**Background**

Our gas abatement units clean the exhaust of chip factories. Heater jackets keep the exhaust line hot, so that by-products do not condense and block it. We need a two-zone heater controller: a box on the unit's frame that feeds and regulates the jackets. It runs day and night, unattended, with one service a year. We build 400 units a year, one box on each.

**Goals**

- Supply two zones of 1,500 W each at 230 V.
- Hold each zone at any setting from 60 to 160 °C, read and changed with the box closed.
- If regulation fails, cut the heating before 230 °C, independently of it, and stay off until the host resets.
- Cut the heating at an earth leakage of 30 mA.
- Switch off by hand, lockable with three padlocks with 7 mm shackles.
- Let a technician change fuses with the box on its bracket, reaching only its top and operator side.
- Cost at most €1,000 complete, with at most €5,000 of tooling.

**Constraints**

- Bracket: upright, up to 6 mm thick, 9 mm holes on 304 x 96 mm (width x height). M8 bolts enter from the machine's side.
- Room, without cables: 450 mm wide, 185 mm high, 340 mm out from the bracket. Mass at most 10 kg.
- Supply: 230 V from a 16 A breaker. The cable ends in a compact rectangular hood, two poles and earth, 40 A.
- Heater plugs: M12, S-coded. Sensor plugs: M12, A-coded, four poles, two Pt1000 elements per zone.
- Host cable: M12, A-coded, eight poles, female. It brings 24 V DC within 10%, at most 1 A, with enable and reset, and expects "healthy" and "ready" signals.
- Air of 5 to 40 °C, indoors. No process gas or chemicals; wiped with diluted alcohol.
- A leaning hand: 200 N downwards on the top or on the outermost edge of the operator side.
- At most 0.1 ohm from the supply earth to any exposed metal panel.

The designer's answer:

**What the jackets and the bracket ask**

Two zones of 1,500 W draw 3,000 / 230 = 13 A, or 6.5 A each, which suits the 16 A breaker. The supply wires are 2.5 mm² and the zone wires 1.5 mm².

The box hangs from one upright face. The worst load is the hand on its outer edge, 302 mm from the bracket: 200 N x 0.302 m = 60 N·m. The box's weight adds 9.15 kg x 9.81 x 0.14 m = 13 N·m. Over the 96 mm between bolt rows, the two upper bolts together take about 760 N. I allow for all of it on one bolt, in case the hand leans near a corner.

**Switching that lasts, and switching that disconnects**

Regulation means frequent pulses. A contactor that closes every 10 s makes 3.2 million operations a year, too many for a small one between yearly services. So a 25 A solid state relay pulses each zone.

Such a relay can fail closed, and it leaks when off. A two-pole contactor therefore stands before each one, and its springs open it when its coil loses power. Fast 10 A fuses protect each zone, and a 30 mA leakage breaker protects both.

**Regulation apart from protection**

One custom board could regulate, display and protect, but at 400 a year its software and approval weigh on the cost, and one fault could defeat both functions. Two bought 48 x 48 mm controllers regulate from the first sensor element of each zone. Their setpoints stop at 185 °C.

A small board watches the second elements. At about 205 °C, or on a broken sensor, it drops the contactors, and they stay off until the host presses and releases reset. The controllers' alarm contacts, in series, give the "ready" signal.

The host's 24 V feeds all of this, so the box needs no mains power supply. Controllers and coils take 2 x 3 W + 2 x 2 W = 10 W, or 0.46 A at 21.6 V.

**Losing 16 W without a fan**

At about 1.2 W per ampere, the relays lose 2 x 7.8 = 15.6 W. A fan and filter would need care between services, and vents would let in dust. Instead the relays pass through an opening in the operator wall and sit, on graphite pads, on a finned aluminium sink outside.

Its surface is about 0.079 m². At 7 W/m²K that gives 1.8 K/W, so the sink reaches about 68 °C in air of 40 °C. This is an estimate still to be tested. I allow 80 °C at the relay bases.

Bare fins at 68 °C would face the operator, where a hand may lean. A guard, punched and folded from one piece of galvanised steel, therefore covers them. Its outside stands 10 mm off the fins, and its slots are 5 mm wide, too narrow for a finger to reach them. The sheet is 2 mm: with a hand's 200 N on eight of the strips between the top slots, 15 mm from their root, they see about 110 MPa, against 200 MPa at 1.5 mm.

The guard takes some of the sink's draught and radiation. To stay at 80 °C the sink needs 15.6 W / (0.079 m² x 40 K) = 4.9 W/m²K, so the guard may cost 2.1 of the estimated 7.

**Who gets which wall**

The operator wall carries the sink (133 mm wide), both controllers and five sockets, and these fill 370 mm of its length. Adding the 65 mm isolator handle and the 38 mm supply inlet in the same row would need about 473 mm, over the 450 mm allowed. Both go on top.

One lid would then carry the isolator and the supply cable, and both would have to come up for every fuse. Two covers solve this: seen from the bracket, the right one holds isolator and inlet, and the left one opens over fuses, breaker, contactors and relays.

The case is 400 x 260 x 130 mm. The tallest rail device ends 95 mm above the underside, which leaves 35 mm for wires below the covers. The depth is set by a screwdriver: between the rail devices and the relays' terminal screws there are 108 mm. With the rail in the same place, a case 200 mm deep would leave under 50 mm.

**A folded case**

A die-cast case would need a die far above the €5,000 for tooling. Sheet steel, laser cut and bent, needs none. Nothing corrosive reaches the box, so DC01 with textured powder does the work of dearer stainless steel.

The sheet is 1.5 mm. At 2 mm, the case, covers and mounting plate would add about 1.7 kg and take the box past 10 kg.

The body is one piece: bolted wall, floor, operator wall and two 18 mm top flanges. A closed end wall and an open end frame are TIG welded in. A channel-shaped cross bar carries the seam between the covers. With 200 N at its middle it sees about 110 MPa.

Behind the bolted wall, two 3 mm strips with M8 weld nuts spread the bolts' pull. A 3 mm doubler stiffens the cover round the inlet.

**Getting the wiring in**

The cross bar divides the top into openings of 188 and 152 mm, too small for a 360 x 200 mm mounting plate. The plate is therefore built up on the bench and slides in through the left end, which a 3 mm end plate closes. It is precoated galvanised steel, turret punched, with bridges for cable ties formed in the same operation.

**Bought parts and the rest of the making**

Isolator, connectors, controllers, relays and rail devices are bought, and the sheets follow their cut-outs. The sink is sawn from a stock profile, which saves an extrusion die, then faced, drilled, tapped and anodised, with the earth screw's seat masked. The board is two-layer FR4.

Powder coating follows welding, with threads, earth studs and socket seats masked. Cover holes are 5.5 mm for M4 screws, to take up the scatter of bends and welds.

**Order of assembly**

1. Press standoffs and the guard's nuts into the body; weld in studs, strips, bar and ends; squeeze in the clinch nuts beside the seams; coat.
2. Screw the relays to the sink and the sink to the case.
3. Fit the sockets from inside with their leads, connect the relays, and screw the guard over the sink.
4. Slide in the finished mounting plate and screw it down.
5. Fit the controllers, wire up and close the end plate.
6. Fit isolator and inlet to their cover on the bench.
7. Connect the supply and earth leads, then close the covers.

**Check against the brief**

- Two zones of 1,500 W: met, 6.5 A each through 12 A sockets.
- 60 to 160 °C, box closed: the setting is met, adjustable up to 185 °C; holding it is to be tested with the jackets.
- Cut-off before 230 °C, latched: to be tested; meant for about 205 °C. The board's circuit isn't in the model yet; its tolerance and the jackets' overshoot must be worked out first.
- 30 mA leakage: met by the breaker's rating.
- Three padlocks: to be tested. The three openings are 8.5 mm wide, but each shackle must turn from the collar's side up through the knob.
- Fuses from above: met, under a cover with four screws.
- Cost and tooling: not costed. Folded mild steel, the stock sink profile and bought controllers serve them, but a priced parts and tooling list is needed before release.
- Bracket: met, four M8 on 304 x 96 mm. In a 6 mm bracket the M8 x 20 bolts fill the 6.5 mm nuts.
- Room: met, 408 of 450 mm wide, 164.5 of 185 mm high and 302 of 340 mm out.
- Mass: not yet sure. About 9.15 kg against 10 kg rests partly on assumed weights of bought units; a wired, coated box must be weighed.
- Supply, heater, sensor and host plugs: met by matching connectors.
- 24 V at most 1 A: met, 0.46 A for controllers and coils; the board would need over 11 W to reach the limit.
- 5 to 40 °C and a year between services: to be tested. There is no fan or filter.
- Wiping with diluted alcohol: not shown. The makers must confirm that the powder and the controllers' fronts stand it.
- 200 N: to be tested on covers, isolator, inlet and the sink's guard.
- 0.1 ohm: to be tested. Each removable panel but the sink's guard has its own 2.5 mm² lead; half a metre of that is 3.5 milliohms. The guard is left unpainted, and its four screws earth it through nuts pressed into the bare case.

The weak spots come from my own choices and stay open:

- The limiter has one channel, so its trip must be tried at each service. Whether one channel is enough is a question for the buyer.
- After a blown fuse, "ready" falls only once the zone has cooled 10 K, so the fault shows late.
- Zones can be plugged crosswise. "Ready" then does not hold, but nothing prevents it: labels aren't in the model yet, and must be added at the sockets.
- The host's supply must allow an earthed minus, which the buyer has yet to confirm.
- The sink's guard slows its air and gets warm itself. The temperatures of both are still to be tested, at full load in air of 40 °C.
- The case is unsealed, and the mounting plate comes out only through the left end.

design.py (build123d, millimetres) builds the pieces and their assembly, and ends with product, the parts list, where each made piece names the folder of its shop programs. Its other words: bodies: what moves as one, the first standing still; joins: how the copies of a body hold; joints: a tree, each at 0 in the pose drawn; holds_by: the pair that keeps a setting, or hand, or load; order: each copy with the way it comes from, and how far; show: about six seconds of the product at work; stands: false if it is held, hung or bolted down; mounted: what a wall, door or bench holds; part_of: the larger machine; yearly: how many are made in a year; spec: the ratings, loads, sizes and flows of such a product; harnesses: wires and cables with their ends, holds and runs, cut to length. Part 1 of 2:

FILE: design.py
"""Two-zone heater controller of a gas abatement system: 230 V, 2 x 1500 W."""
from build123d import *


# Case
LENGTH, HEIGHT = 400, 130
DEPTH = 260  # leaves 100 mm for a driver between the rail devices and the relays' screws
SHEET, BEND_R = 1.5, 1.5
EDGE = SHEET + BEND_R  # covers and end plate stop where the bends begin
FLANGE, WELD_GAP = 18, 0.3
END_X, MID_Y, MID_Z, TOP = LENGTH / 2, DEPTH / 2, HEIGHT / 2, HEIGHT + SHEET
SPLIT_X, SPLIT_GAP, COVER_R = 18, 0.5, 1  # seam between the covers; the case is for indoors and has no seal
INSET, SPLIT_INSET = 9, 6  # screws from the case's edges and from the split
SERVICE_SCREWS_X, SWITCH_SCREWS_X = (-187, SPLIT_X - SPLIT_INSET), (SPLIT_X + SPLIT_INSET, END_X - INSET)
END_PLATE_T = 3
END_GRID = (DEPTH - 2 * INSET, HEIGHT - 2 * INSET, 2, 2)
END_WINDOW = (DEPTH - 2 * FLANGE, 102, 6)  # the mounting plate slides in here
BAR_W, BAR_H = 24, 12
BOLT_X, BOLT_GRID = -9, (304, 96, 2, 2)  # 4 x M8 for the machine's bracket, up to 6 thick
NUT_STRIP, DOUBLER_T = (30, 120, 3), 3  # spreads the bolts' pull over the wall
CLEAR = {3: 3.4, 4: 4.5, 8: 9}
COVER_HOLE = 5.5  # takes up the scatter of bends and welds
PITCH = {3: 0.5, 4: 0.7, 6: 1, 8: 1.25, 12: 1, 16: 1.5}
CLINCH = {3: (4.2, 6.3, 1.5), 4: (5.4, 7.9, 2)}  # hole, body, height
WELD_NUT, WELD_NUT_HOLE, PILOT_H = (8, 14, 6.5), 10.5, 0.9  # DIN 929
STANDOFF_D, STANDOFF_H = 7.1, 10
WASHER = {4: (4.3, 9, 0.8), 8: (8.4, 16, 1.6)}  # bore, outside, thickness
TOOTHED = {6: (6.4, 11, 0.7), 8: (8.4, 15, 0.8)}
SPRING_WASHER = {3: (3.1, 5.6, 1), 4: (4.1, 7.6, 0.9)}
STUD_L, STUD_FLANGE, STUD_FOOT, LUG_T, NUT_H = 12, 13, 2, 0.8, 5.2  # M6 earth studs: the lug lies on the welded flange

# Isolator
SWITCH_X, SWITCH_Y = 68, 48
COLLAR_D, COLLAR_H, COLLAR_WALL, BASE_W, BASE_T = 64.5, 17, 2.5, 65, 4
KNOB_D, KNOB_H, KNOB_PLAY = 65, 24, 0.3
GRIP_W, GRIP_H, GRIP_END, GRIP_TIP = 12, 32.5, 6, 12
LOCK_D, LOCK_Z, LOCK_H = 8.5, 9.5, 10  # padlock openings
LOCK_R = 22.5
SWITCH_GRID, SHAFT_HOLE, SWITCH_TAPPED = (36, 36, 2, 2), 12, 12
SHAFT, SHAFT_D, SHAFT_TOP, SHAFT_FOOT, KNOB_SEAT = 6, 10, 22, -16, 25
SWITCH_BODY, SWITCH_TERMINAL, POLE_PITCH = (60, 50, 56), 44, 14
GASKET_T, GASKET_SEAT = 1, 0.8  # free and squeezed
COLLAR_GASKET = (62, 46)

# Supply inlet: compact rectangular connector, two poles and earth
INLET_X, INLET_Y = 135, 41
HOUSING_W, HOUSING_L, HOUSING_H, HOUSING_R = 28.5, 28, 22.5, 2
SEAL_Z, SEAL_H = 14, 2.5
STEP_W, STEP_H, FOOT_T, BUTTRESS_Y = 24, 9, 3.2, 20
PEG_D, PEG_L, PEG_Z = 2, 1, 11  # for the hood's latch
INSERT_W, INSERT_L, INSERT_H, INSERT_R = 21.5, 15, 28, 1.5
TOWER_D, TOWER_H, TOWER_PITCH = 10, 33, 10.5
INLET_GRID, FOOT_Y = (31, 42, 2, 2), 4
TOWERS = [(side * TOWER_PITCH / 2, -2) for side in (-1, 1)]
EARTH_PIN = (0, 4)
INLET_FOOT, INLET_TAIL, INLET_GASKET = (38, 49, 3), 10, (28, 24)
INLET_WINDOW, INLET_DOUBLER = (INSERT_W + 1, INSERT_L + 1, INSERT_R), (60, 52, 3)

# Mounting plate and what it carries
PLATE, PLATE_Y, PLATE_GRID = (360, 200, 4), 122, (170, 116, 3, 2)  # its screws lie evenly about the rail
PLATE_TOP = STANDOFF_H + SHEET
ZONES = {1: -1, 2: 1}  # to the left and to the right
RAIL_X, RAIL_Y, RAIL_GRID = -85, 90, (80, 0, 3, 1)
RAIL_L, RAIL_W, RAIL_H, RAIL_FOOT, RAIL_T = 190, 35, 7.5, 27, 1  # EN 60715
CLIP = 5.5  # rail devices reach so far below the rail's face
COIL_DROP = 14  # a contactor's coil terminals lie so far below its main ones
DEVICES = {  # width, height, depth, nose, shoulder, poles
    "Leakage breaker": (35.6, 85, 68, 45, 44, 2),
    "Fuse holder": (35.6, 85, 68, 45, 44, 2),
    "Contactor": (17.8, 85, 68, 45, 44, 2),
    "Earth terminal": (6.2, 48, 42, 33, 32, 1),
    "End stop": (8, 45, 28, 30, 18, 0)}
ROW = ["Fuse holder", "Contactor", "Earth terminal", "Earth terminal", "End stop"]  # outward from the breaker, on both sides
WIDTHS = [DEVICES[device][0] for device in ROW]
ROW_X = [DEVICES["Leakage breaker"][0] / 2 + sum(WIDTHS[:k]) + width / 2 for k, width in enumerate(WIDTHS)]
BOARD_X, BOARD_Y, BOARD_L, BOARD_W, BOARD_T = 110, 140, 100, 60, 1.6
BOARD_GRID, BOARD_HOLE = (88, 48, 2, 2), 4.3
PLATE_HOLES = {CLEAR[4]: ((0, RAIL_Y), PLATE_GRID), CLINCH[4][0]: ((RAIL_X, RAIL_Y), RAIL_GRID), STANDOFF_D: ((BOARD_X, BOARD_Y), BOARD_GRID)}
TIES = {"feed": (-35, 31), "cover": (35, 43), "inlet": (60, 56), "earth a": (135, 98), "earth b": (60, 98),
        "drive": (35, 205), "zone 2": (-10, 210), "zone 1": (-70, 210)}
BRIDGE_L, BRIDGE_W, BRIDGE_H = 20, 4, 3.5  # the ties are threaded under these from above

# Rear wall, which faces the operator
SINK_X, SINK_H, SINK_BASE, SINK_GRID = -70, 100, 8, (120, 84, 2, 2)
FINS, FIN_PITCH, FIN_H, FIN_ROOT, FIN_TIP = 14, 10, 24, 3, 1.8
GUARD_W, GUARD_H, GUARD_D, GUARD_T, GUARD_FOOT = 145, 124, 42, 2, 12  # its outside stands 10 mm off the hot fins
GUARD_GRID, GUARD_SLOT = (158, 60, 2, 2), 5  # slots too narrow for a finger to reach the fins
RELAY_L, RELAY_W, RELAY_H, RELAY_BASE, RELAY_SEAT, PAD_T = 60, 45, 23, 3, 15, 0.25
RELAY_X, RELAY_HOLES, RELAY_TERMINALS = 30, 47.6, (25.4, 48.6, 2, 2)
RELAY_SCREWS = {1: 4, -1: 3}  # M4 for the mains above, M3 for the control below
RELAY_GRID, RELAY_WINDOW = (2 * RELAY_X, RELAY_HOLES, 2, 2), (112, 68, 3)
CONTROL_X, CONTROL_Z, CONTROL_OFFSET = 128, 95, 32
BEZEL_W, BEZEL_H, CONTROL_CUT, CONTROL_BODY, CONTROL_DEEP = 48, 11, 45.4, 44.4, 84  # 48 x 48 to IEC 61554
DISPLAY, DISPLAY_Y, DIGIT_H = (41, 30, 0.6), 6, 10
CONTROL_ROW, CONTROL_PITCH = 12, 5  # two rows of six push-in clamps
SOCKET_D, SOCKET_FLAT, SOCKET_PLAY, SOCKET_NUT = 16, 7, 0.1, (16, 19, 2.8)  # M16 x 1.5 with a flat against turning
SOCKET_TAIL, SOCKET_FACE, SOCKET_DEEP = 9, 10, 9
HEATER_OFFSET, SENSOR_OFFSET, SIGNAL_Z = 105, 44, 35  # 25 mm for fingers round each coupling nut, 23 beside the sink's guard
SOCKET_SPOTS = {**{f"Heater socket-{n}": (SINK_X + side * HEATER_OFFSET, MID_Z) for n, side in ZONES.items()},
                **{f"Sensor socket-{n}": (CONTROL_X + side * SENSOR_OFFSET, SIGNAL_Z) for n, side in ZONES.items()},
                "Host socket-1": (CONTROL_X, SIGNAL_Z)}

STAND, HANG = (Align.CENTER, Align.CENTER, Align.MIN), (Align.CENTER, Align.CENTER, Align.MAX)
UP, DOWN, LEFT, RIGHT, FRONT, BACK = (0, 0, 1), (0, 0, -1), (-1, 0, 0), (1, 0, 0), (0, -1, 0), (0, 1, 0)


def cover_screws(xs):
    return [(x, y) for x in xs for y in (INSET, DEPTH - INSET)]


def socket_section(play=0):
    with BuildSketch() as section:
        Circle(SOCKET_D / 2 + play)
        split(bisect_by=Plane.YZ.offset(-SOCKET_FLAT - play))
    return section.sketch


# Made pieces
def make_body():
    # The ends stay square where the welds are dressed round
    socket_hole = socket_section(SOCKET_PLAY)
    with BuildPart() as body:
        with BuildSketch(Plane.YZ):
            with Locations((MID_Y, MID_Z)):
                RectangleRounded(DEPTH, HEIGHT, EDGE)
                RectangleRounded(DEPTH - 2 * SHEET, HEIGHT - 2 * SHEET, BEND_R, mode=Mode.SUBTRACT)
            with Locations((MID_Y, HEIGHT)):
                Rectangle(DEPTH - 2 * FLANGE, 2 * EDGE, mode=Mode.SUBTRACT)
        extrude(amount=END_X, both=True)
        with BuildSketch(Plane.XZ):
            with Locations((BOLT_X, MID_Z)), GridLocations(*BOLT_GRID):
                Circle(CLEAR[8] / 2)
        extrude(amount=-SHEET, mode=Mode.SUBTRACT)
        with BuildSketch(Plane.XY.offset(HEIGHT)):
            with Locations(cover_screws(SERVICE_SCREWS_X + SWITCH_SCREWS_X)):
                Circle(CLINCH[4][0] / 2)
        extrude(amount=-SHEET, mode=Mode.SUBTRACT)
        with BuildSketch():  # for the standoffs
            with Locations((0, RAIL_Y)), GridLocations(*PLATE_GRID):
                Circle(STANDOFF_D / 2)
        extrude(amount=SHEET, mode=Mode.SUBTRACT)
        with BuildSketch(Plane.XZ.offset(-DEPTH)):  # openings for relays, controllers and sockets
            with Locations((SINK_X, MID_Z)):
                RectangleRounded(*RELAY_WINDOW)
                with GridLocations(*GUARD_GRID):
                    Circle(CLINCH[4][0] / 2)
                with GridLocations(*SINK_GRID):
                    Circle(CLEAR[4] / 2)
            with Locations((CONTROL_X, CONTROL_Z)), GridLocations(2 * CONTROL_OFFSET, 0, 2, 1):
                RectangleRounded(CONTROL_CUT, CONTROL_CUT, 0.5)
            with Locations(*SOCKET_SPOTS.values()):
                add(socket_hole)
        extrude(amount=SHEET, mode=Mode.SUBTRACT)
    return body.part


def make_end_wall():
    # Stands on the body's floor with a gap at its other edges, its flange flush between the body's
    flange_l = DEPTH - 2 * (FLANGE + WELD_GAP)
    with BuildPart() as wall:
        with BuildSketch(Plane.YZ):
            with Locations((0, -WELD_GAP / 2)):
                RectangleRounded(DEPTH - 2 * (SHEET + WELD_GAP), HEIGHT - 2 * SHEET - WELD_GAP, BEND_R)
            with Locations((0, MID_Z)):
                Rectangle(flange_l, 2 * EDGE, mode=Mode.SUBTRACT)
                with GridLocations(flange_l + SHEET, 0, 2, 1):  # bend reliefs
                    SlotOverall(2 * (EDGE + SHEET), SHEET, rotation=90, mode=Mode.SUBTRACT)
        extrude(amount=-SHEET)
        root = wall.faces().filter_by(Axis.Z).sort_by_distance((0, 0, MID_Z))[0]
        revolve(root, Axis((-EDGE, 0, MID_Z - EDGE), FRONT), 90)
        with Locations((-EDGE, 0, MID_Z)):
            Box(FLANGE - EDGE, flange_l, SHEET, align=(Align.MAX, Align.CENTER, Align.MAX))
    return wall.part


def make_end_frame():
    wall = make_end_wall()
    with BuildPart() as frame:
        add(wall)
        with BuildSketch(Plane.YZ):
            RectangleRounded(*END_WINDOW)
            with GridLocations(*END_GRID):
                Circle(CLINCH[4][0] / 2)
        extrude(amount=-SHEET, mode=Mode.SUBTRACT)
    return frame.part


def make_cross_bar():
    # The body's walls spring, and are clamped onto its ends for welding
    with BuildPart() as bar:
        with BuildSketch(Plane.XZ):
            RectangleRounded(BAR_W, 2 * BAR_H, EDGE)
            offset(amount=-SHEET, mode=Mode.SUBTRACT)
        extrude(amount=MID_Y - FLANGE, both=True)
        split(bisect_by=Plane.XY)
    return bar.part


def make_nut_strip():
    with BuildPart() as strip:
        with BuildSketch():
            RectangleRounded(*NUT_STRIP)
            with GridLocations(0, BOLT_GRID[1], 1, 2):
                Circle(WELD_NUT_HOLE / 2, mode=Mode.SUBTRACT)
        extrude(amount=DOUBLER_T)
    return strip.part


def cover(left, right, screws_x):
    with BuildPart() as plate:
        with BuildSketch():
            with Locations(((left + right) / 2, MID_Y)):
                RectangleRounded(right - left, DEPTH - 2 * EDGE, COVER_R)
            with Locations(cover_screws(screws_x)):
                Circle(COVER_HOLE / 2, mode=Mode.SUBTRACT)
        extrude(amount=SHEET)
    return plate.part


def make_service_cover():
    return cover(EDGE - END_X, SPLIT_X - SPLIT_GAP / 2, SERVICE_SCREWS_X)


def make_switch_cover():
    blank = cover(SPLIT_X + SPLIT_GAP / 2, END_X - EDGE, SWITCH_SCREWS_X)
    with BuildPart() as plate:
        add(blank)
        with BuildSketch():
            with Locations((SWITCH_X, SWITCH_Y)):
                Circle(SHAFT_HOLE / 2)
                with GridLocations(*SWITCH_GRID):
                    Circle(CLEAR[4] / 2)
            with Locations((INLET_X, INLET_Y)):
                RectangleRounded(*INLET_WINDOW)
                with Locations((0, FOOT_Y)), GridLocations(*INLET_GRID):
                    Circle(CLEAR[3] / 2)
        extrude(amount=SHEET, mode=Mode.SUBTRACT)
    return plate.part


def make_inlet_doubler():
    # Takes the plugging force round the cover's opening
    with BuildPart() as plate:
        with BuildSketch():
            with Locations((0, FOOT_Y)):
                RectangleRounded(*INLET_DOUBLER)
                with GridLocations(*INLET_GRID):
                    Circle(CLINCH[3][0] / 2, mode=Mode.SUBTRACT)
            RectangleRounded(*INLET_WINDOW, mode=Mode.SUBTRACT)
        extrude(amount=DOUBLER_T)
    return plate.part


def make_end_plate():
    with BuildPart() as plate:
        with BuildSketch():
            RectangleRounded(DEPTH - 2 * EDGE, HEIGHT - 2 * EDGE, 2 * COVER_R)
            with GridLocations(*END_GRID):
                Circle(COVER_HOLE / 2, mode=Mode.SUBTRACT)
        extrude(amount=END_PLATE_T)
    return plate.part


def make_mounting_plate():
    with BuildPart() as ramp:
        with BuildSketch(Plane.XZ):
            Trapezoid(BRIDGE_L, BRIDGE_H, 45, align=(Align.CENTER, Align.MIN))
        extrude(amount=BRIDGE_W / 2, both=True)
    with BuildPart() as plate:
        with BuildSketch():
            with Locations((0, PLATE_Y)):
                RectangleRounded(*PLATE)
            for d, (middle, grid) in PLATE_HOLES.items():
                with Locations(middle), GridLocations(*grid):
                    Circle(d / 2, mode=Mode.SUBTRACT)
        extrude(amount=SHEET)
        with Locations(*TIES.values()):
            add(Pos(0, 0, SHEET) * ramp.part)
            add(ramp.part, mode=Mode.SUBTRACT)
    return plate.part


def sink_section(allowance=0):
    """Corners of the extrusion: the relays' face at y = 0, tapered fins toward +y."""
    fin = [(-FIN_ROOT, 0), (-FIN_TIP, FIN_H), (FIN_TIP, FIN_H), (FIN_ROOT, 0)]
    fins = [((k - (FINS - 1) / 2) * FIN_PITCH + w / 2, SINK_BASE + h) for k in range(FINS) for w, h in fin]
    return [(fins[0][0], -allowance), (fins[-1][0], -allowance), *reversed(fins)]


def make_heat_sink():
    with BuildPart() as sink:
        with BuildSketch():
            Polygon(sink_section(), align=None)
        extrude(amount=SINK_H / 2, both=True)
        with BuildSketch(Plane.XZ):  # M4, through the base between the fins
            for grid in (SINK_GRID, RELAY_GRID):
                with GridLocations(*grid):
                    Circle(4 / 2)
            Circle(4 / 2)  # for its earth lead
        extrude(amount=-SINK_BASE, mode=Mode.SUBTRACT)
    return sink.part


def make_sink_guard():
    # Folded from one blank with open corners: the sides end in feet, the top and bottom stop short of the wall
    side, bend = GUARD_W / 2, GUARD_T + BEND_R
    half = [(side - GUARD_T, GUARD_D - GUARD_T), (side - GUARD_T, 0), (side + GUARD_FOOT, 0),
            (side + GUARD_FOOT, GUARD_T), (side, GUARD_T), (side, GUARD_D)]
    with BuildPart() as guard:
        with BuildSketch(Plane.YZ):  # front, top and bottom
            RectangleRounded(GUARD_H, 2 * GUARD_D, bend)
            offset(amount=-GUARD_T, mode=Mode.SUBTRACT)
            with Locations((0, SHEET)):
                Rectangle(2 * GUARD_H, 2 * GUARD_D, align=(Align.CENTER, Align.MAX), mode=Mode.SUBTRACT)
        extrude(amount=side - bend, both=True)
        with BuildSketch(Plane.XZ) as section:  # front, sides and feet
            Polygon(*half, *[(-x, y) for x, y in reversed(half)], align=None)
            for k, r in ((0, BEND_R), (1, bend), (4, BEND_R), (5, bend)):
                for way in (-1, 1):
                    fillet(section.vertices().sort_by_distance((way * half[k][0], half[k][1]))[0], r)
        extrude(amount=GUARD_H / 2 - bend, both=True)
        with BuildSketch(Plane.XZ):  # air for the gaps between the fins
            with Locations((0, 20)), GridLocations(FIN_PITCH, 0, FINS - 1, 1):
                SlotOverall(30, GUARD_SLOT, rotation=90)
        extrude(amount=GUARD_H / 2, both=True, mode=Mode.SUBTRACT)
        with BuildSketch(Plane.XY.offset(GUARD_D)):
            with GridLocations(FIN_PITCH, 44, FINS - 1, 2):
                SlotOverall(38, GUARD_SLOT, rotation=90)
        extrude(amount=-GUARD_T, mode=Mode.SUBTRACT)
        with BuildSketch():
            with GridLocations(*GUARD_GRID):
                Circle(COVER_HOLE / 2)
        extrude(amount=GUARD_T, mode=Mode.SUBTRACT)
    return guard.part


def make_control_board():
    with BuildPart() as board:
        Box(BOARD_L, BOARD_W, BOARD_T, align=STAND)
        with GridLocations(*BOARD_GRID):
            Hole(BOARD_HOLE / 2)
    return board.part


# Bought units
def padlock_openings():
    with BuildPart() as openings:
        for turn in (0, 120, 240):
            with BuildSketch(Plane.XZ.rotated((0, 0, turn + 60)).offset(LOCK_R)):
                with Locations((0, LOCK_Z)):
                    SlotOverall(LOCK_H, LOCK_D, rotation=90)
            extrude(amount=KNOB_D / 2 - LOCK_R)
    return openings.part


def make_collar():
    openings = padlock_openings()
    with BuildPart() as collar:
        with BuildSketch():
            RectangleRounded(BASE_W, BASE_W, 4)
        extrude(amount=BASE_T)
        fillet(collar.edges().group_by(Axis.Z)[-1], 0.4)
        with BuildSketch():
            Circle(COLLAR_D / 2)
            Circle(COLLAR_D / 2 - COLLAR_WALL, mode=Mode.SUBTRACT)
        extrude(amount=COLLAR_H)
        add(openings, mode=Mode.SUBTRACT)
        add(make_gasket(*COLLAR_GASKET, GASKET_SEAT), mode=Mode.SUBTRACT)
        Hole(SHAFT_HOLE / 2)
        with GridLocations(*SWITCH_GRID):
            Hole(CLEAR[4] / 2)
    return collar.part


def make_knob():
    openings, skirt_r = padlock_openings(), COLLAR_D / 2 - COLLAR_WALL - KNOB_PLAY
    with BuildPart() as knob:
        with BuildSketch(Plane.XY.offset(COLLAR_H + KNOB_PLAY)):
            half = [(-KNOB_D / 2, -GRIP_W / 2), (GRIP_END, -GRIP_W / 2), (GRIP_TIP, -GRIP_W / 6)]
            Polygon(*half, *[(x, -y) for x, y in reversed(half)], align=None)
            Circle(KNOB_D / 2 - 0.1, mode=Mode.INTERSECT)
        extrude(amount=GRIP_H - COLLAR_H - KNOB_PLAY)
        fillet(knob.edges().group_by(Axis.Z)[-1], 1.2)
        with BuildSketch(Plane.XZ) as section:
            with Locations((0, KNOB_H)):
                Rectangle(KNOB_D / 2, KNOB_H - COLLAR_H - KNOB_PLAY, align=(Align.MIN, Align.MAX))
            fillet(section.vertices().sort_by_distance((KNOB_D, KNOB_H))[0], 1.5)
            with Locations((0, BASE_T)):  # hub
                Rectangle(SHAFT_HOLE, COLLAR_H, align=Align.MIN)
            with Locations((skirt_r, KNOB_H)):  # skirt, clear of the collar's screws
                Rectangle(2, KNOB_H - BASE_T - 3.5, align=Align.MAX)
        revolve()
        add(openings, mode=Mode.SUBTRACT)
        with PolarLocations(LOCK_R, 3, 90):
            Hole(LOCK_D / 2)
        Box(SHAFT + 0.1, SHAFT + 0.1, SHAFT_TOP, align=STAND, mode=Mode.SUBTRACT)
        with Locations((0, 0, GRIP_H)):
            CounterBoreHole(CLEAR[3] / 2, 3.2, GRIP_H - KNOB_SEAT)
    return knob.part


def make_shaft():
    with BuildPart() as shaft:
        Box(SHAFT, SHAFT, SHAFT_TOP, align=STAND)
        Cylinder(SHAFT_D / 2 - 0.1, -SHAFT_FOOT, align=HANG)
        with Locations((0, 0, SHAFT_TOP)):
            Hole(3 / 2, SWITCH_TAPPED)
    return shaft.part


def make_isolator():
    with BuildPart() as body:
        with Locations((0, 0, -SHEET)):
            Box(*SWITCH_BODY, align=HANG)
        fillet(body.edges().filter_by(Axis.Z), 3)
        Hole(SHAFT_D / 2, -SHAFT_FOOT)
        with GridLocations(*SWITCH_GRID):
            Hole(4 / 2, SWITCH_TAPPED)
        with Locations((0, 0, -SWITCH_TERMINAL)), GridLocations(SWITCH_BODY[0], POLE_PITCH, 2, 3):  # wire entries
            Box(16, 8, 8, mode=Mode.SUBTRACT)
    return body.part


def make_gasket(outside, inside, thickness=GASKET_T):
    with BuildPart() as gasket:
        Box(outside, outside, thickness, align=STAND)
        Box(inside, inside, thickness, align=STAND, mode=Mode.SUBTRACT)
        fillet(gasket.edges().filter_by(Axis.Z), 2)
    return gasket.part


def make_inlet_housing():
    with BuildPart() as housing:
        with BuildSketch():
            RectangleRounded(HOUSING_W, HOUSING_L, HOUSING_R)
        extrude(amount=HOUSING_H)
        with Locations((0, 0, HOUSING_H)):  # the rim is lower between the side walls
            Box(INSERT_W, HOUSING_L, 1, align=HANG, mode=Mode.SUBTRACT)
        with BuildSketch(), Locations((0, FOOT_Y)):
            RectangleRounded(*INLET_FOOT)
        extrude(amount=FOOT_T)
        Box(STEP_W, INLET_GRID[1] - 2 * FOOT_Y, STEP_H, align=STAND)
        with BuildSketch(Plane.YZ):
            Polygon((0, 0), (BUTTRESS_Y, 0), (BUTTRESS_Y, FOOT_T), (HOUSING_L / 2, SEAL_Z), (0, SEAL_Z), align=None)
        extrude(amount=HOUSING_W / 2, both=True)
        with Locations((0, 0, PEG_Z)):
            Cylinder(PEG_D / 2, HOUSING_W + 2 * PEG_L, rotation=(0, 90, 0))
        add(make_inlet_seal(), mode=Mode.SUBTRACT)
        add(make_gasket(*INLET_GASKET, GASKET_SEAT), mode=Mode.SUBTRACT)
        with BuildSketch():
            RectangleRounded(INSERT_W, INSERT_L, INSERT_R)
        extrude(amount=HOUSING_H, mode=Mode.SUBTRACT)
        with Locations((0, FOOT_Y)), GridLocations(*INLET_GRID):
            Hole(CLEAR[3] / 2)
    return housing.part


def make_inlet_seal():
    with BuildPart() as seal:
        with BuildSketch(Plane.XY.offset(SEAL_Z)):
            RectangleRounded(HOUSING_W + 1.5, HOUSING_L + 1.5, HOUSING_R + 0.5)
            offset(amount=-2, mode=Mode.SUBTRACT)
        extrude(amount=SEAL_H)
        fillet(seal.edges().filter_by(Plane.XY), 0.7)
    return seal.part


def make_inlet_insert():
    with BuildPart() as insert:
        with BuildSketch(Plane.XY.offset(-INLET_TAIL)):
            RectangleRounded(INSERT_W, INSERT_L, INSERT_R)
        extrude(amount=INLET_TAIL + INSERT_H)
        with Locations(TOWERS):
            Cylinder(TOWER_D / 2, TOWER_H, align=STAND)
            with Locations((0, 0, TOWER_H)):
                Hole(3.5, TOWER_H - SEAL_Z)
        fillet(insert.edges().group_by(Axis.Z)[-1], 0.5)
        with Locations((*EARTH_PIN, TOWER_H)):
            Hole(2.5, TOWER_H - SEAL_Z)
        add(make_inlet_contacts(), mode=Mode.SUBTRACT)
    return insert.part


def make_inlet_contacts():
    with BuildPart() as pins:
        with Locations((0, 0, -INLET_TAIL)), Locations(*TOWERS, EARTH_PIN):
            Cylinder(1.8, INLET_TAIL + INSERT_H - 3, align=STAND)
        with Locations(*TOWERS, EARTH_PIN):  # retaining collars
            Cylinder(2.5, 2, align=STAND)
        with Locations(EARTH_PIN):  # earth makes first
            Cylinder(1.8, INSERT_H, align=STAND)
    return pins.part


def socket_shell():
    """Goes in from inside with its leads and plugs on; the nut is outside."""
    section = socket_section()
    with BuildPart() as shell:
        extrude(section, SOCKET_FACE, dir=UP)
        Cylinder(7, SOCKET_TAIL, align=HANG)
        with BuildSketch():
            RegularPolygon(SOCKET_NUT[1] / 2, 6, major_radius=False)
        extrude(amount=-3)
    return shell.part


def make_socket(contacts, pin, key):
    """M12 x 1 female to IEC 61076-2; the coding is drawn as one keyway"""
    shell = socket_shell()
    with BuildPart() as socket:
        add(shell)
        with BuildSketch(Plane.XY.offset(SOCKET_FACE)):
            Circle(12 / 2)
            Circle(4.1, mode=Mode.SUBTRACT)
            with PolarLocations(2.5, contacts, 45, 90 * contacts):
                Circle(pin / 2 + 0.2)
            with Locations((4.2, 0)):
                Rectangle(1.4, key)
        extrude(amount=-SOCKET_DEEP, mode=Mode.SUBTRACT)
    return socket.part


def make_host_socket():
    """M12 x 1 male to IEC 61076-2-101, since the host's cable brings the 24 V."""
    shell = socket_shell()
    with BuildPart() as socket:
        add(shell)
        with Locations((0, 0, SOCKET_FACE)):
            Cylinder(12 / 2, SOCKET_DEEP, align=STAND)
            Cylinder(4.2, SOCKET_DEEP, align=STAND, mode=Mode.SUBTRACT)
            with Locations((4.2, 0)):
                Box(1.2, 0.8, SOCKET_DEEP, align=STAND)
        with BuildSketch(Plane.XY.offset(SOCKET_FACE)):  # pins
            Circle(0.4)
            with PolarLocations(2.75, 7, 180):
                Circle(0.4)
        extrude(amount=6)
    return socket.part


def make_controller():
    with BuildPart() as case:
        Box(BEZEL_W, BEZEL_W, BEZEL_H, align=STAND)
        chamfer(case.edges().group_by(Axis.Z)[-1], 1.5)
        with Locations((0, DISPLAY_Y, BEZEL_H)):
            Box(*DISPLAY, align=HANG, mode=Mode.SUBTRACT)
        with Locations((0, -17, BEZEL_H)), GridLocations(10, 0, 4, 1):  # keys: set, shift, down, up
            Box(8, 5, 1.2)
        Box(CONTROL_BODY, CONTROL_BODY, CONTROL_DEEP, align=HANG)
        with Locations((0, 0, -CONTROL_DEEP)), GridLocations(CONTROL_PITCH, 2 * CONTROL_ROW, 6, 2):  # wire entries
            Box(3.5, 4, 16, mode=Mode.SUBTRACT)
    return case.part


def make_controller_clamp():
    with BuildPart() as clamp:
        with Locations((0, 0, -SHEET)):
            Box(BEZEL_W, BEZEL_W, 10, align=HANG)
            Box(CONTROL_BODY / 2, BEZEL_W - 1, 28, align=HANG)  # tongues that catch on the body
            Box(CONTROL_BODY + 0.2, CONTROL_BODY + 0.2, CONTROL_DEEP, align=HANG, mode=Mode.SUBTRACT)
    return clamp.part


def make_controller_digits():
    """The measured temperature above, the setpoint below."""
    with BuildPart() as digits:
        with BuildSketch(Plane.XY.offset(BEZEL_H - DISPLAY[2])):
            with Locations((0, DISPLAY_Y)), GridLocations(0.9 * DIGIT_H, 1.4 * DIGIT_H, 3, 2):
                with GridLocations(0, DIGIT_H / 2, 1, 3):
                    Rectangle(0.3 * DIGIT_H, 1.2)
                with GridLocations(DIGIT_H / 2, DIGIT_H / 2, 2, 2):
                    Rectangle(1.2, 0.4 * DIGIT_H)
        extrude(amount=0.2)
    return digits.part


def make_rail():
    with BuildPart() as rail:
        Box(RAIL_L, RAIL_FOOT, RAIL_H, align=STAND)
        with Locations((0, 0, RAIL_H)):
            Box(RAIL_L, RAIL_W, RAIL_T, align=HANG)
            Box(RAIL_L, RAIL_FOOT - 2 * RAIL_T, RAIL_H - RAIL_T, align=HANG, mode=Mode.SUBTRACT)
        with GridLocations(*RAIL_GRID):
            Hole(CLEAR[4] / 2)
    return rail.part


def make_rail_device(device):
    """Its lips take the flanges of the rail, whose face lies at z = 0."""
    width, height, depth, nose, shoulder, poles = DEVICES[device]
    with BuildPart() as case:
        with Locations((0, 0, -CLIP)):
            Box(width, height, shoulder + CLIP, align=STAND)
        Box(width, nose, depth, align=STAND)
        Box(width, RAIL_W - 3, CLIP, align=HANG, mode=Mode.SUBTRACT)
        Box(width, RAIL_W + 0.2, RAIL_T + 0.2, align=HANG, mode=Mode.SUBTRACT)
        if poles:
            with Locations((0, 0, shoulder / 2)), GridLocations(width / poles, height, poles, 2):  # wire entries
                Box(0.7 * width / poles, 16, 8, mode=Mode.SUBTRACT)
            with Locations((0, 0, shoulder)), GridLocations(width / poles, (height + nose) / 2, poles, 2):  # clamp screws
                Hole(2, 4)
        if device == "Contactor":
            with Locations((0, height / 2, shoulder / 2 - COIL_DROP)), GridLocations(width / 2, 0, 2, 1):
                Box(4, 16, 4, mode=Mode.SUBTRACT)
        if device == "Leakage breaker":
            with Locations((width / 4, -nose / 4, depth)):  # lever
                Box(12, 6, 8, align=STAND)
            with Locations((-width / 4, nose / 4, depth)):  # test button
                Box(8, 6, 2, align=STAND)
    return case.part


def make_relay_plate(thickness):
    # Both of the base's holes are plain round ones
    with BuildPart() as plate:
        with BuildSketch():
            RectangleRounded(RELAY_W, RELAY_L, 2)
            with GridLocations(0, RELAY_HOLES, 1, 2):
                Circle(CLEAR[4] / 2, mode=Mode.SUBTRACT)
        extrude(amount=thickness)
    return plate.part


def make_relay():
    with BuildPart() as relay:
        with BuildSketch(Plane.XY.offset(RELAY_BASE)):
            RectangleRounded(RELAY_W - 1, RELAY_L - 1, 2)
            with GridLocations(0, RELAY_L, 1, 2):  # room for the screws
                SlotCenterToCenter(RELAY_L - RELAY_HOLES, 10, rotation=90, mode=Mode.SUBTRACT)
        extrude(amount=RELAY_H - RELAY_BASE)
        with Locations((0, 0, RELAY_SEAT - 1)), GridLocations(*RELAY_TERMINALS):
            Box(11, 12, RELAY_H, align=STAND, mode=Mode.SUBTRACT)
    return relay.part


def make_relay_terminals():
    with BuildPart() as terminals:
        for side, d in RELAY_SCREWS.items():
            with Locations((0, side * RELAY_TERMINALS[1] / 2, RELAY_SEAT)), GridLocations(RELAY_TERMINALS[0], 0, 2, 1):
                Box(9, 10, 1, align=HANG)
                Cylinder(d / 2, LUG_T, align=STAND)
                with Locations((0, 0, LUG_T)):
                    Cylinder(d, 0.7 * d, align=STAND)
    return terminals.part


def make_finger_guard():
    with BuildPart() as guard:
        with Locations((0, 0, RELAY_H + 1.2)):
            Box(RELAY_W + 1.4, RELAY_L, 8, align=HANG)
        Box(RELAY_W - 1, RELAY_L, RELAY_H, align=STAND, mode=Mode.SUBTRACT)
    return guard.part


# Fasteners
def make_cap_screw(d, length, head, key):
    with BuildPart() as screw:
        Cylinder(head / 2, d, align=STAND)
        Cylinder(d / 2, length, align=HANG)
        rims = screw.edges().filter_by(GeomType.CIRCLE).sort_by(Axis.Z)
        chamfer([rims[0], rims[-1]], 0.08 * d)
        with BuildSketch(Plane.XY.offset(d)):
            RegularPolygon(key / 2, 6, major_radius=False)
        extrude(amount=-0.55 * d, mode=Mode.SUBTRACT)
    return screw.part


def make_pan_screw(d, length, head=8, height=3.1):
    with BuildPart() as screw:
        Cylinder(head / 2, height, align=STAND)
        fillet(screw.edges().group_by(Axis.Z)[-1], 0.55 * height)
        Cylinder(d / 2, length, align=HANG)
        with BuildSketch(Plane.XY.offset(height)):
            Rectangle(d, d / 4)
            Rectangle(d / 4, d)
        extrude(amount=-d / 2, mode=Mode.SUBTRACT)
    return screw.part


def make_ring(bore, outside, thickness):
    with BuildPart() as ring:
        Cylinder(outside / 2, thickness, align=STAND)
        Hole(bore / 2)
    return ring.part


def make_spring_washer(bore, outside, thickness):
    """Pressed flat by its screw."""
    with BuildPart() as washer:
        add(make_ring(bore, outside, thickness))
        Box(0.3, outside, 2 * thickness, align=(Align.CENTER, Align.MIN, Align.CENTER), mode=Mode.SUBTRACT)
    return washer.part


def make_toothed_washer(bore, outside, thickness):
    with BuildPart() as washer:
        add(make_ring(bore, outside, thickness))
        with PolarLocations(bore / 2, 8):
            Box(0.8 * (outside - bore), bore / 4, 2 * thickness, mode=Mode.SUBTRACT)
    return washer.part


def make_nut(d, flats, height):
    with BuildPart() as nut:
        with BuildSketch():
            RegularPolygon(flats / 2, 6, major_radius=False)
            Circle(d / 2, mode=Mode.SUBTRACT)
        extrude(amount=height)
    return nut.part


def make_weld_nut():
    with BuildPart() as nut:
        add(make_nut(*WELD_NUT))
        Cylinder(WELD_NUT_HOLE / 2 - 0.1, PILOT_H, align=HANG)
        Hole(WELD_NUT[0] / 2)
    return nut.part


def make_clinch_nut(d):
    hole, body, height = CLINCH[d]
    with BuildPart() as nut:
        Cylinder(body / 2, height, align=STAND)
        Cylinder(hole / 2, PILOT_H, align=HANG)
        Hole(d / 2)
    return nut.part


def make_earth_stud():
    with BuildPart() as stud:
        Cylinder(STUD_FLANGE / 2, STUD_FOOT, align=STAND)
        Cylinder(6 / 2, STUD_L, align=STAND)
    return stud.part


# Places: z points away from the face that a piece sits on
def facing(at, way):
    return Plane(at, x_dir=BACK if way[0] else RIGHT, z_dir=way).location


def pattern(place, grid):
    return [place * spot for spot in GridLocations(*grid)]


def raised(places, by):
    return [place * Pos(0, 0, by) for place in places]


def behind(places, by):
    return [place * Rot(180, 0, 0) for place in raised(places, -by)]


def on_rail(device):
    spots = [side * x for name, x in zip(ROW, ROW_X) if name == device for side in ZONES.values()] or [0]
    return [Pos(RAIL_X + x, RAIL_Y, PLATE_TOP + RAIL_H) for x in spots]


def seats_of(screw):
    return [seat for where in SCREWS[screw] for seat in SEATS[where]]


def heads(screw):
    return raised(seats_of(screw), WASHER[4][2] + SPRING_WASHER[4][2])


SWITCH, INLET = Pos(SWITCH_X, SWITCH_Y, TOP), Pos(INLET_X, INLET_Y, TOP)
INLET_HOLES = pattern(INLET * Pos(0, FOOT_Y), INLET_GRID)
BOARD = Pos(BOARD_X, BOARD_Y, 2 * STANDOFF_H)
BOLTS = pattern(facing((BOLT_X, 0, MID_Z), FRONT), BOLT_GRID)
STRIPS = pattern(facing((BOLT_X, SHEET, MID_Z), BACK), (BOLT_GRID[0], 0, 2, 1))
RELAYS = [facing((SINK_X + side * RELAY_X, DEPTH - PAD_T, MID_Z), FRONT) for side in ZONES.values()]
SOCKETS = [facing((x, DEPTH - SHEET, z), BACK) for x, z in SOCKET_SPOTS.values()]
CONTROLLERS = [facing((CONTROL_X + side * CONTROL_OFFSET, DEPTH, CONTROL_Z), BACK) * Rot(0, 0, 180) for side in ZONES.values()]
SEATS = {  # of the M4 screws with their washers
    "covers": [Pos(x, y, TOP) for x, y in cover_screws(SERVICE_SCREWS_X + SWITCH_SCREWS_X)],
    "end": pattern(facing((-END_X - END_PLATE_T, MID_Y, MID_Z), LEFT), END_GRID),
    "rail": pattern(Pos(RAIL_X, RAIL_Y, PLATE_TOP + RAIL_T), RAIL_GRID),
    "plate": pattern(Pos(0, RAIL_Y, PLATE_TOP), PLATE_GRID),
    "board": raised(pattern(BOARD, BOARD_GRID), BOARD_T),
    "sink": pattern(facing((SINK_X, DEPTH - SHEET, MID_Z), FRONT), SINK_GRID),
    "sink earth": [facing((SINK_X, DEPTH - LUG_T, MID_Z), FRONT)],
    "relays": pattern(facing((SINK_X, DEPTH - PAD_T - RELAY_BASE, MID_Z), FRONT), RELAY_GRID),
    "guard": pattern(facing((SINK_X, DEPTH + GUARD_T, MID_Z), BACK), GUARD_GRID)}
ALL_SEATS = [seat for seats in SEATS.values() for seat in seats]
SCREWS = {"Screw M4x8": ("covers", "rail", "plate", "board", "guard"), "Screw M4x10": ("end", "sink earth"),
          "Relay screw": ("relays",), "Sink screw": ("sink",)}
STUDS = {  # one earth lead on each: sheet, place and way
    1: ("End wall-1", (END_X - SHEET, 98, 60), LEFT),
    2: ("Body-1", (-170, DEPTH - SHEET, 100), FRONT),
    3: ("End plate-1", (-END_X, 110, 95), RIGHT),
    4: ("Service cover-1", (-150, 35, HEIGHT), DOWN),
    5: ("Switch cover-1", (115, 92, HEIGHT), DOWN)}
STUD_FEET = [facing(at, way) for _, at, way in STUDS.values()]
LUGS = raised(STUD_FEET, STUD_FOOT)

if __name__ == "__main__":
    def copies(piece, places):
        return [place * piece for place in places]

    assembly = Compound(children=[
        Location() * make_body(),  # Body
        Pos(END_X, MID_Y, MID_Z) * make_end_wall(),  # End wall
        Pos(-END_X, MID_Y, MID_Z) * Rot(0, 0, 180) * make_end_frame(),  # End frame
        Pos(SPLIT_X, MID_Y, HEIGHT - BAR_H) * make_cross_bar(),  # Cross bar
        *copies(make_nut_strip(), STRIPS),  # Nut strip
        Pos(0, 0, HEIGHT) * make_service_cover(),  # Service cover
        Pos(0, 0, HEIGHT) * make_switch_cover(),  # Switch cover
        Pos(INLET_X, INLET_Y, HEIGHT - DOUBLER_T) * make_inlet_doubler(),  # Inlet doubler
        facing((-END_X, MID_Y, MID_Z), LEFT) * make_end_plate(),  # End plate
        Pos(0, 0, STANDOFF_H) * make_mounting_plate(),  # Mounting plate
        Pos(SINK_X, DEPTH, MID_Z) * make_heat_sink(),  # Heat sink
        facing((SINK_X, DEPTH, MID_Z), BACK) * make_sink_guard(),  # Sink guard
        BOARD * make_control_board(),  # Control board
        SWITCH * make_isolator(),  # Isolator
        SWITCH * make_shaft(),  # Shaft
        SWITCH * make_gasket(*COLLAR_GASKET),  # Collar gasket
        SWITCH * make_collar(),  # Collar
        SWITCH * make_knob(),  # Knob
        SWITCH * Pos(0, 0, KNOB_SEAT) * make_pan_screw(3, 10, 5.6, 2.4),  # Knob screw
        *copies(make_pan_screw(4, 14), raised(pattern(SWITCH, SWITCH_GRID), BASE_T)),  # Collar screw
        INLET * make_gasket(*INLET_GASKET),  # Inlet gasket
        INLET * make_inlet_housing(),  # Inlet housing
        INLET * make_inlet_seal(),  # Inlet seal
        INLET * make_inlet_insert(),  # Inlet insert
        INLET * make_inlet_contacts(),  # Inlet contacts
        *copies(make_spring_washer(*SPRING_WASHER[3]), raised(INLET_HOLES, FOOT_T)),  # Spring washer M3
        *copies(make_cap_screw(3, 12, 5.5, 2.5), raised(INLET_HOLES, FOOT_T + SPRING_WASHER[3][2])),  # Inlet screw
        *copies(make_socket(3, 1.5, 2), SOCKETS[:2]),  # Heater socket
        *copies(make_socket(4, 1, 1), SOCKETS[2:4]),  # Sensor socket
        SOCKETS[4] * make_host_socket(),  # Host socket
        *copies(make_nut(*SOCKET_NUT), raised(SOCKETS, SHEET)),  # Socket nut
        *copies(make_controller(), CONTROLLERS),  # Controller
        *copies(make_controller_digits(), CONTROLLERS),  # Controller digits
        *copies(make_controller_clamp(), CONTROLLERS),  # Controller clamp
        Pos(RAIL_X, RAIL_Y, PLATE_TOP) * make_rail(),  # Rail
        *copies(make_rail_device("Leakage breaker"), on_rail("Leakage breaker")),  # Leakage breaker
        *copies(make_rail_device("Fuse holder"), on_rail("Fuse holder")),  # Fuse holder
        *copies(make_rail_device("Contactor"), on_rail("Contactor")),  # Contactor
        *copies(make_rail_device("Earth terminal"), on_rail("Earth terminal")),  # Earth terminal
        *copies(make_rail_device("End stop"), on_rail("End stop")),  # End stop
        *copies(make_relay_plate(PAD_T), raised(RELAYS, -PAD_T)),  # Thermal pad
        *copies(make_relay_plate(RELAY_BASE), RELAYS),  # Relay base
        *copies(make_relay(), RELAYS),  # Relay
        *copies(make_relay_terminals(), RELAYS),  # Relay terminals
        *copies(make_finger_guard(), RELAYS),  # Finger guard
        *copies(make_ring(*WASHER[8]), BOLTS),  # Washer M8
        *copies(make_toothed_washer(*TOOTHED[8]), raised(BOLTS, WASHER[8][2])),  # Toothed washer M8
        *copies(make_cap_screw(8, 20, 13, 6), raised(BOLTS, WASHER[8][2] + TOOTHED[8][2])),  # Mounting bolt
        *copies(make_ring(*WASHER[4]), ALL_SEATS),  # Washer M4
        *copies(make_spring_washer(*SPRING_WASHER[4]), raised(ALL_SEATS, WASHER[4][2])),  # Spring washer M4
        *copies(make_pan_screw(4, 8), heads("Screw M4x8")),  # Screw M4x8
        *copies(make_pan_screw(4, 10), heads("Screw M4x10")),  # Screw M4x10
        *copies(make_pan_screw(4, 12), heads("Relay screw")),  # Relay screw
        *copies(make_cap_screw(4, 10, 7, 3), heads("Sink screw")),  # Sink screw
        *copies(make_weld_nut(), behind(BOLTS, SHEET + DOUBLER_T)),  # Weld nut
        *copies(make_clinch_nut(4), behind(SEATS["covers"], 2 * SHEET)),  # Clinch nut M4
        *copies(make_clinch_nut(4), behind(SEATS["end"], END_PLATE_T + SHEET)),  # Clinch nut M4
        *copies(make_clinch_nut(4), behind(SEATS["rail"], RAIL_T + SHEET)),  # Clinch nut M4
        *copies(make_clinch_nut(4), behind(SEATS["guard"], GUARD_T + SHEET)),  # Clinch nut M4
        *copies(make_clinch_nut(3), behind(INLET_HOLES, SHEET + DOUBLER_T)),  # Clinch nut M3
        *copies(make_ring(4, STANDOFF_D, STANDOFF_H), raised(SEATS["plate"], -PLATE_TOP)),  # Standoff
        *copies(make_ring(4, STANDOFF_D, STANDOFF_H), raised(SEATS["board"], -BOARD_T - STANDOFF_H)),  # Standoff
        *copies(make_earth_stud(), STUD_FEET),  # Earth stud
        *copies(make_toothed_washer(*TOOTHED[6]), raised(LUGS, LUG_T)),  # Toothed washer M6
        *copies(make_nut(6, 10, NUT_H), raised(LUGS, LUG_T + TOOTHED[6][2])),  # Earth nut
    ])


# Parts list
def made(folder, material="steel DC01", finish="#cbcac8 paint"):  # the paint is a textured powder coat
    return {"folder": folder, "material": material, "finish": finish}


def bought(name, material, finish, grams, *threads):
    return {"bought": name, "material": material, "finish": finish, "grams": grams, "threads": list(threads)}


def stainless(name):
    return {"bought": name, "finish": "stainless steel"}


def thread(d, z0, z1, male=False, x=0, y=0):
    return {"male": male, "d": d, "pitch": PITCH[d], "from": [x, y, z0], "to": [x, y, z1]}


def panel_socket(kind, male=False):
    return bought(f"circular connector M12 {kind}, rear mount with locking flat, with leads", "brass", "nickel", 21,
                  thread(SOCKET_D, 0, SOCKET_FACE, True), thread(12, SOCKET_FACE + (SOCKET_DEEP if male else -SOCKET_DEEP), SOCKET_FACE, male))


ISOLATOR_UNIT = "rotary isolator switch 32 A 400 V, 3-pole, 0-1, 90 degrees with detent, padlock handle"
INLET_UNIT = "rectangular power connector, panel inlet, 2 poles + earth, 400 V 40 A, axial screw terminals"
RELAY_UNIT = "solid state relay 25 A, 24 to 380 V AC, control 3 to 32 V DC, with finger guard"
# Setpoints are limited to 185 C; the alarm contact is closed only within 10 K of the setpoint, with a sound sensor
CONTROL_UNIT = "PID temperature controller 48 x 48, 24 V DC 3 W, Pt1000 input, 12 V output for SSR, band alarm contact"
PIECES = {
    "Body": made("body"), "End wall": made("end_wall"), "End frame": made("end_frame"), "Cross bar": made("cross_bar"),
    "Service cover": made("service_cover"), "Switch cover": made("switch_cover"), "End plate": made("end_plate"),
    "Nut strip": made("nut_strip"), "Inlet doubler": made("inlet_doubler"),
    "Mounting plate": made("mounting_plate", "galvanised steel DX51D", "zinc steel"),
    "Sink guard": made("sink_guard", "galvanised steel DX51D", "zinc steel"),  # bare, so that its screws earth it
    "Heat sink": made("heat_sink", "aluminium 6063-T6", "black anodised aluminium"),
    "Control board": made("control_board", "FR4", "green plastic"),
    "Isolator": bought(ISOLATOR_UNIT, "PA6-GF30 V0", "dark grey plastic", 150,
                       *[thread(4, -SHEET, -SWITCH_TAPPED, x=p.position.X, y=p.position.Y) for p in GridLocations(*SWITCH_GRID)]),
    "Shaft": bought(ISOLATOR_UNIT, "steel", "zinc steel", 15, thread(3, SHAFT_TOP, SHAFT_TOP - SWITCH_TAPPED)),
    "Collar gasket": bought(ISOLATOR_UNIT, "rubber NBR", "black rubber", 2),
    "Collar": bought(ISOLATOR_UNIT, "PA6", "#ebbd1c plastic", 25),
    "Knob": bought(ISOLATOR_UNIT, "PA6", "#c0342a plastic", 35),
    "Inlet gasket": bought(INLET_UNIT, "rubber NBR", "black rubber", 0.3),
    "Inlet housing": bought(INLET_UNIT, "zinc", "#94866e nickel", 95),
    "Inlet seal": bought(INLET_UNIT, "rubber NBR", "black rubber", 0.6),
    "Inlet insert": bought(INLET_UNIT, "PC V0", "#b4b3a4 plastic", 15),
    "Inlet contacts": bought(INLET_UNIT, "brass", "silver", 9),
    "Heater socket": panel_socket("S, 2 pins + earth, 630 V 12 A"),
    "Sensor socket": panel_socket("A, 4 pins, 60 V 4 A"),
    "Host socket": panel_socket("A, male, 8 pins, 30 V 2 A", male=True),
    "Socket nut": bought("thin panel nut M16x1.5, hexagon 19, 2.8 thick, brass", "brass", "nickel", 3.1, thread(16, 0, SOCKET_NUT[2])),
    "Controller": bought(CONTROL_UNIT, "PC-ABS V0", "black plastic", 115),
    "Controller digits": bought(CONTROL_UNIT, "acrylic", "red, lit", 0.05),
    "Controller clamp": bought(CONTROL_UNIT, "PC-ABS V0", "grey plastic", 5),
    "Rail": bought(f"DIN rail 35 x 7.5, EN 60715, {RAIL_L} long", "steel", "zinc steel", 58),
    "Leakage breaker": bought("residual current circuit breaker 2-pole 25 A 230 V, 30 mA, type A", "PA6-GF30 V0", "grey plastic", 190),
    "Fuse holder": bought("rail fuse holder 2-pole, with fast fuses 10 x 38 gR 10 A", "PA6-GF30 V0", "white plastic", 130),
    "Contactor": bought("modular contactor 2-pole 25 A, coil 24 V DC 2 W", "PA6-GF30 V0", "light grey plastic", 135),
    "Earth terminal": bought("rail earth terminal 4 mm2, bonded to the rail", "PA6-GF30 V0", "#6fae2e plastic", 14),
    "End stop": bought("rail end clamp, 8 wide", "PA6", "dark grey plastic", 9),
    "Thermal pad": bought("thermal pad 60 x 45 x 0.25", "graphite", "graphite", 1),
    "Relay base": bought(RELAY_UNIT, "aluminium", "aluminium", 20.5),
    "Relay": bought(RELAY_UNIT, "PBT-GF30 V0", "black plastic", 75),
    "Relay terminals": bought(RELAY_UNIT, "brass", "nickel", 8),
    "Finger guard": bought(RELAY_UNIT, "PC V0", "clear", 5),
    "Mounting bolt": stainless("ISO4762 M8x20"), "Inlet screw": stainless("ISO4762 M3x12"), "Earth nut": stainless("ISO4032 M6"),
    "Screw M4x8": stainless("ISO7045 M4x8"), "Screw M4x10": stainless("ISO7045 M4x10"), "Relay screw": stainless("ISO7045 M4x12"),
    "Sink screw": stainless("ISO4762 M4x10"), "Collar screw": stainless("ISO7045 M4x14"), "Knob screw": stainless("ISO7045 M3x10"),
    **{f"Washer M{d}": stainless(f"ISO7089 M{d}") for d in WASHER},
    **{f"Toothed washer M{d}": bought(f"toothed lock washer M{d}, DIN 6797 J", "stainless steel 304", "stainless steel", grams)
       for d, grams in ((6, 0.2), (8, 0.5))},
    "Spring washer M3": bought("spring lock washer M3, DIN 7980, stainless", "stainless spring steel 301", "stainless steel", 0.13),
    "Spring washer M4": bought("spring lock washer M4, DIN 127 B, 4.1 x 7.6 x 0.9", "stainless spring steel 301", "stainless steel", 0.2),
    "Clinch nut M3": {"bought": "CLINCH M3"}, "Clinch nut M4": {"bought": "CLINCH M4"}, "Standoff": {"bought": "STANDOFF M4x10"},
    "Weld nut": bought("weld nut M8, DIN 929", "mild steel S235", "steel", 6, thread(8, WELD_NUT[2], -PILOT_H)),
    "Earth stud": bought("earthing weld stud M6 x 12 with contact flange 13, stainless A2", "stainless steel 304", "stainless steel", 4.3,
                         thread(6, STUD_FOOT, STUD_L, True))}


# Order of assembly
def some(piece, first, last):
    return [f"{piece}-{n}" for n in range(first, last + 1)]


def put(names, way, travel=30):
    return {"put": [names] if isinstance(names, str) else names, "from": way, "travel": travel}


def screw_down(where, way):
    screw = next(name for name in SCREWS if where in SCREWS[name])
    stack = {"Washer M4": ALL_SEATS, "Spring washer M4": ALL_SEATS, screw: seats_of(screw)}
    return [put([f"{piece}-{seats.index(seat) + 1}" for seat in SEATS[where]], way) for piece, seats in stack.items()]


def studs_of(sheet):
    return [put(f"Earth stud-{n}", way) for n, (on, _, way) in STUDS.items() if on == sheet]


def clamp_lug(stud):
    return [put(f"{piece}-{stud}", STUDS[stud][2]) for piece in ("Toothed washer M6", "Earth nut")]


PRESSED = {  # clinch parts that are pressed into the lone sheet from below
    "Body-1": some("Standoff", 1, 6),
    "Mounting plate-1": some("Clinch nut M4", 13, 15) + some("Standoff", 7, 10),
    "Inlet doubler-1": some("Clinch nut M3", 1, 4)}
SQUEEZED = {  # the nuts beside the seams go in after welding, with a yoke that reaches round the rim: front row, rear row, way off the sheet
    "End frame-1": (some("Clinch nut M4", 9, 10), some("Clinch nut M4", 11, 12), [22, 0, 0]),
    "Body-1": (some("Clinch nut M4", 1, 8)[::2], some("Clinch nut M4", 1, 8)[1::2], [0, 0, -25])}
STRIP_NUTS = {f"Nut strip-{n}": some("Weld nut", 2 * n - 1, 2 * n) for n in (1, 2)}
GUARD_NUTS = some("Clinch nut M4", 16, 19)  # pressed into the operator wall from inside


def with_inserts(sheet):
    """Clinch parts and studs go in before any coating, and the earth leads after it."""
    return [{"put": [sheet]}, *([put(PRESSED[sheet], DOWN)] if sheet in PRESSED else []), *studs_of(sheet)]


ORDER = [
    *with_inserts("Body-1"), put(GUARD_NUTS, FRONT),
    *[step for n, (strip, nuts) in enumerate(STRIP_NUTS.items(), 1)
      for step in ({"group": f"strip {n}", "steps": [{"put": [strip]}, put(nuts, BACK)]}, put(f"@strip {n}", BACK, 15))],
    put("Cross bar-1", UP), {"group": "wall", "steps": with_inserts("End wall-1")}, put("@wall", RIGHT),
    {"group": "frame", "steps": with_inserts("End frame-1")}, put("@frame", LEFT),
    *[{"put": nuts, "path": [off, [0, inward, 0]]} for front, rear, off in SQUEEZED.values()
      for nuts, inward in ((front, 50), (rear, -50))],  # then the case is coated
    {"group": "sink", "steps": [
        {"put": ["Heat sink-1"]}, put(some("Thermal pad", 1, 2), FRONT),
        *[put([f"Relay base-{n}", f"Relay-{n}", f"Relay terminals-{n}"], FRONT) for n in ZONES],
        *screw_down("relays", FRONT)]},
    put("@sink", BACK, 40), *screw_down("sink", FRONT), *clamp_lug(2), *screw_down("sink earth", FRONT),
    {"put": list(SOCKET_SPOTS), "path": [[0, -60, 0], [-LENGTH, 0, 0]]}, put(some("Socket nut", 1, 5), BACK),
    put("Sink guard-1", BACK, 50), *screw_down("guard", BACK),
    {"group": "chassis", "steps": [
        *with_inserts("Mounting plate-1"), put("Rail-1", UP), *screw_down("rail", UP),
        put("Leakage breaker-1", LEFT, RAIL_L / 2 + 20),
        *[put(f"{device}-{n + 2 * ROW[:k].count(device)}", (side, 0, 0), RAIL_L / 2 - ROW_X[k] + 20)
          for k, device in enumerate(ROW) for n, side in ZONES.items()],
        put("Control board-1", UP), *screw_down("board", UP)]},
    {"put": ["@chassis"], "path": [[0, 0, 15], [-LENGTH, 0, 0]]}, *screw_down("plate", UP),
    *[put([f"Controller-{n}", f"Controller digits-{n}"], BACK, CONTROL_DEEP + 10) for n in ZONES],
    {"put": some("Controller clamp", 1, 2), "path": [[0, -CONTROL_DEEP - 5, 0], [-10, 0, 0], [0, 0, MID_Z]]},
    *clamp_lug(1), put(some("Finger guard", 1, 2), FRONT, 10),
    {"group": "end plate", "steps": [*with_inserts("End plate-1"), *clamp_lug(3)]}, put("@end plate", LEFT), *screw_down("end", LEFT),
    {"group": "doubler", "steps": with_inserts("Inlet doubler-1")},
    {"group": "switch cover", "steps": [
        *with_inserts("Switch cover-1"), put("@doubler", DOWN),  # then the cover is coated
        put(["Inlet gasket-1", "Inlet housing-1", "Inlet seal-1", "Inlet insert-1", "Inlet contacts-1"], UP),
        put(some("Spring washer M3", 1, 4), UP), put(some("Inlet screw", 1, 4), UP),
        put(["Isolator-1", "Shaft-1"], DOWN), put(["Collar gasket-1", "Collar-1"], UP),
        put(some("Collar screw", 1, 4), UP), put("Knob-1", UP), put("Knob screw-1", UP), *clamp_lug(5)]},
    put("@switch cover", UP, 70),
    {"group": "service cover", "steps": [*with_inserts("Service cover-1"), *clamp_lug(4)]},
    put("@service cover", UP), *screw_down("covers", UP),
    *[put(some(piece, 1, 4), FRONT) for piece in ("Washer M8", "Toothed washer M8", "Mounting bolt")]]


# Wiring
SUPPLY_AMPS, ZONE_AMPS = 13, 6.5  # the machine feeds the inlet through a 16 A breaker
EARTH_WIRE = "2.5 mm2 green-yellow"
# The relays' lugs are screwed on in the empty case, the other ends once the chassis is in
EMPTY, WIRED, ON_COVER = "Socket nut-1", "Earth nut-1", "Knob screw-1"
LATER = {"after": WIRED}
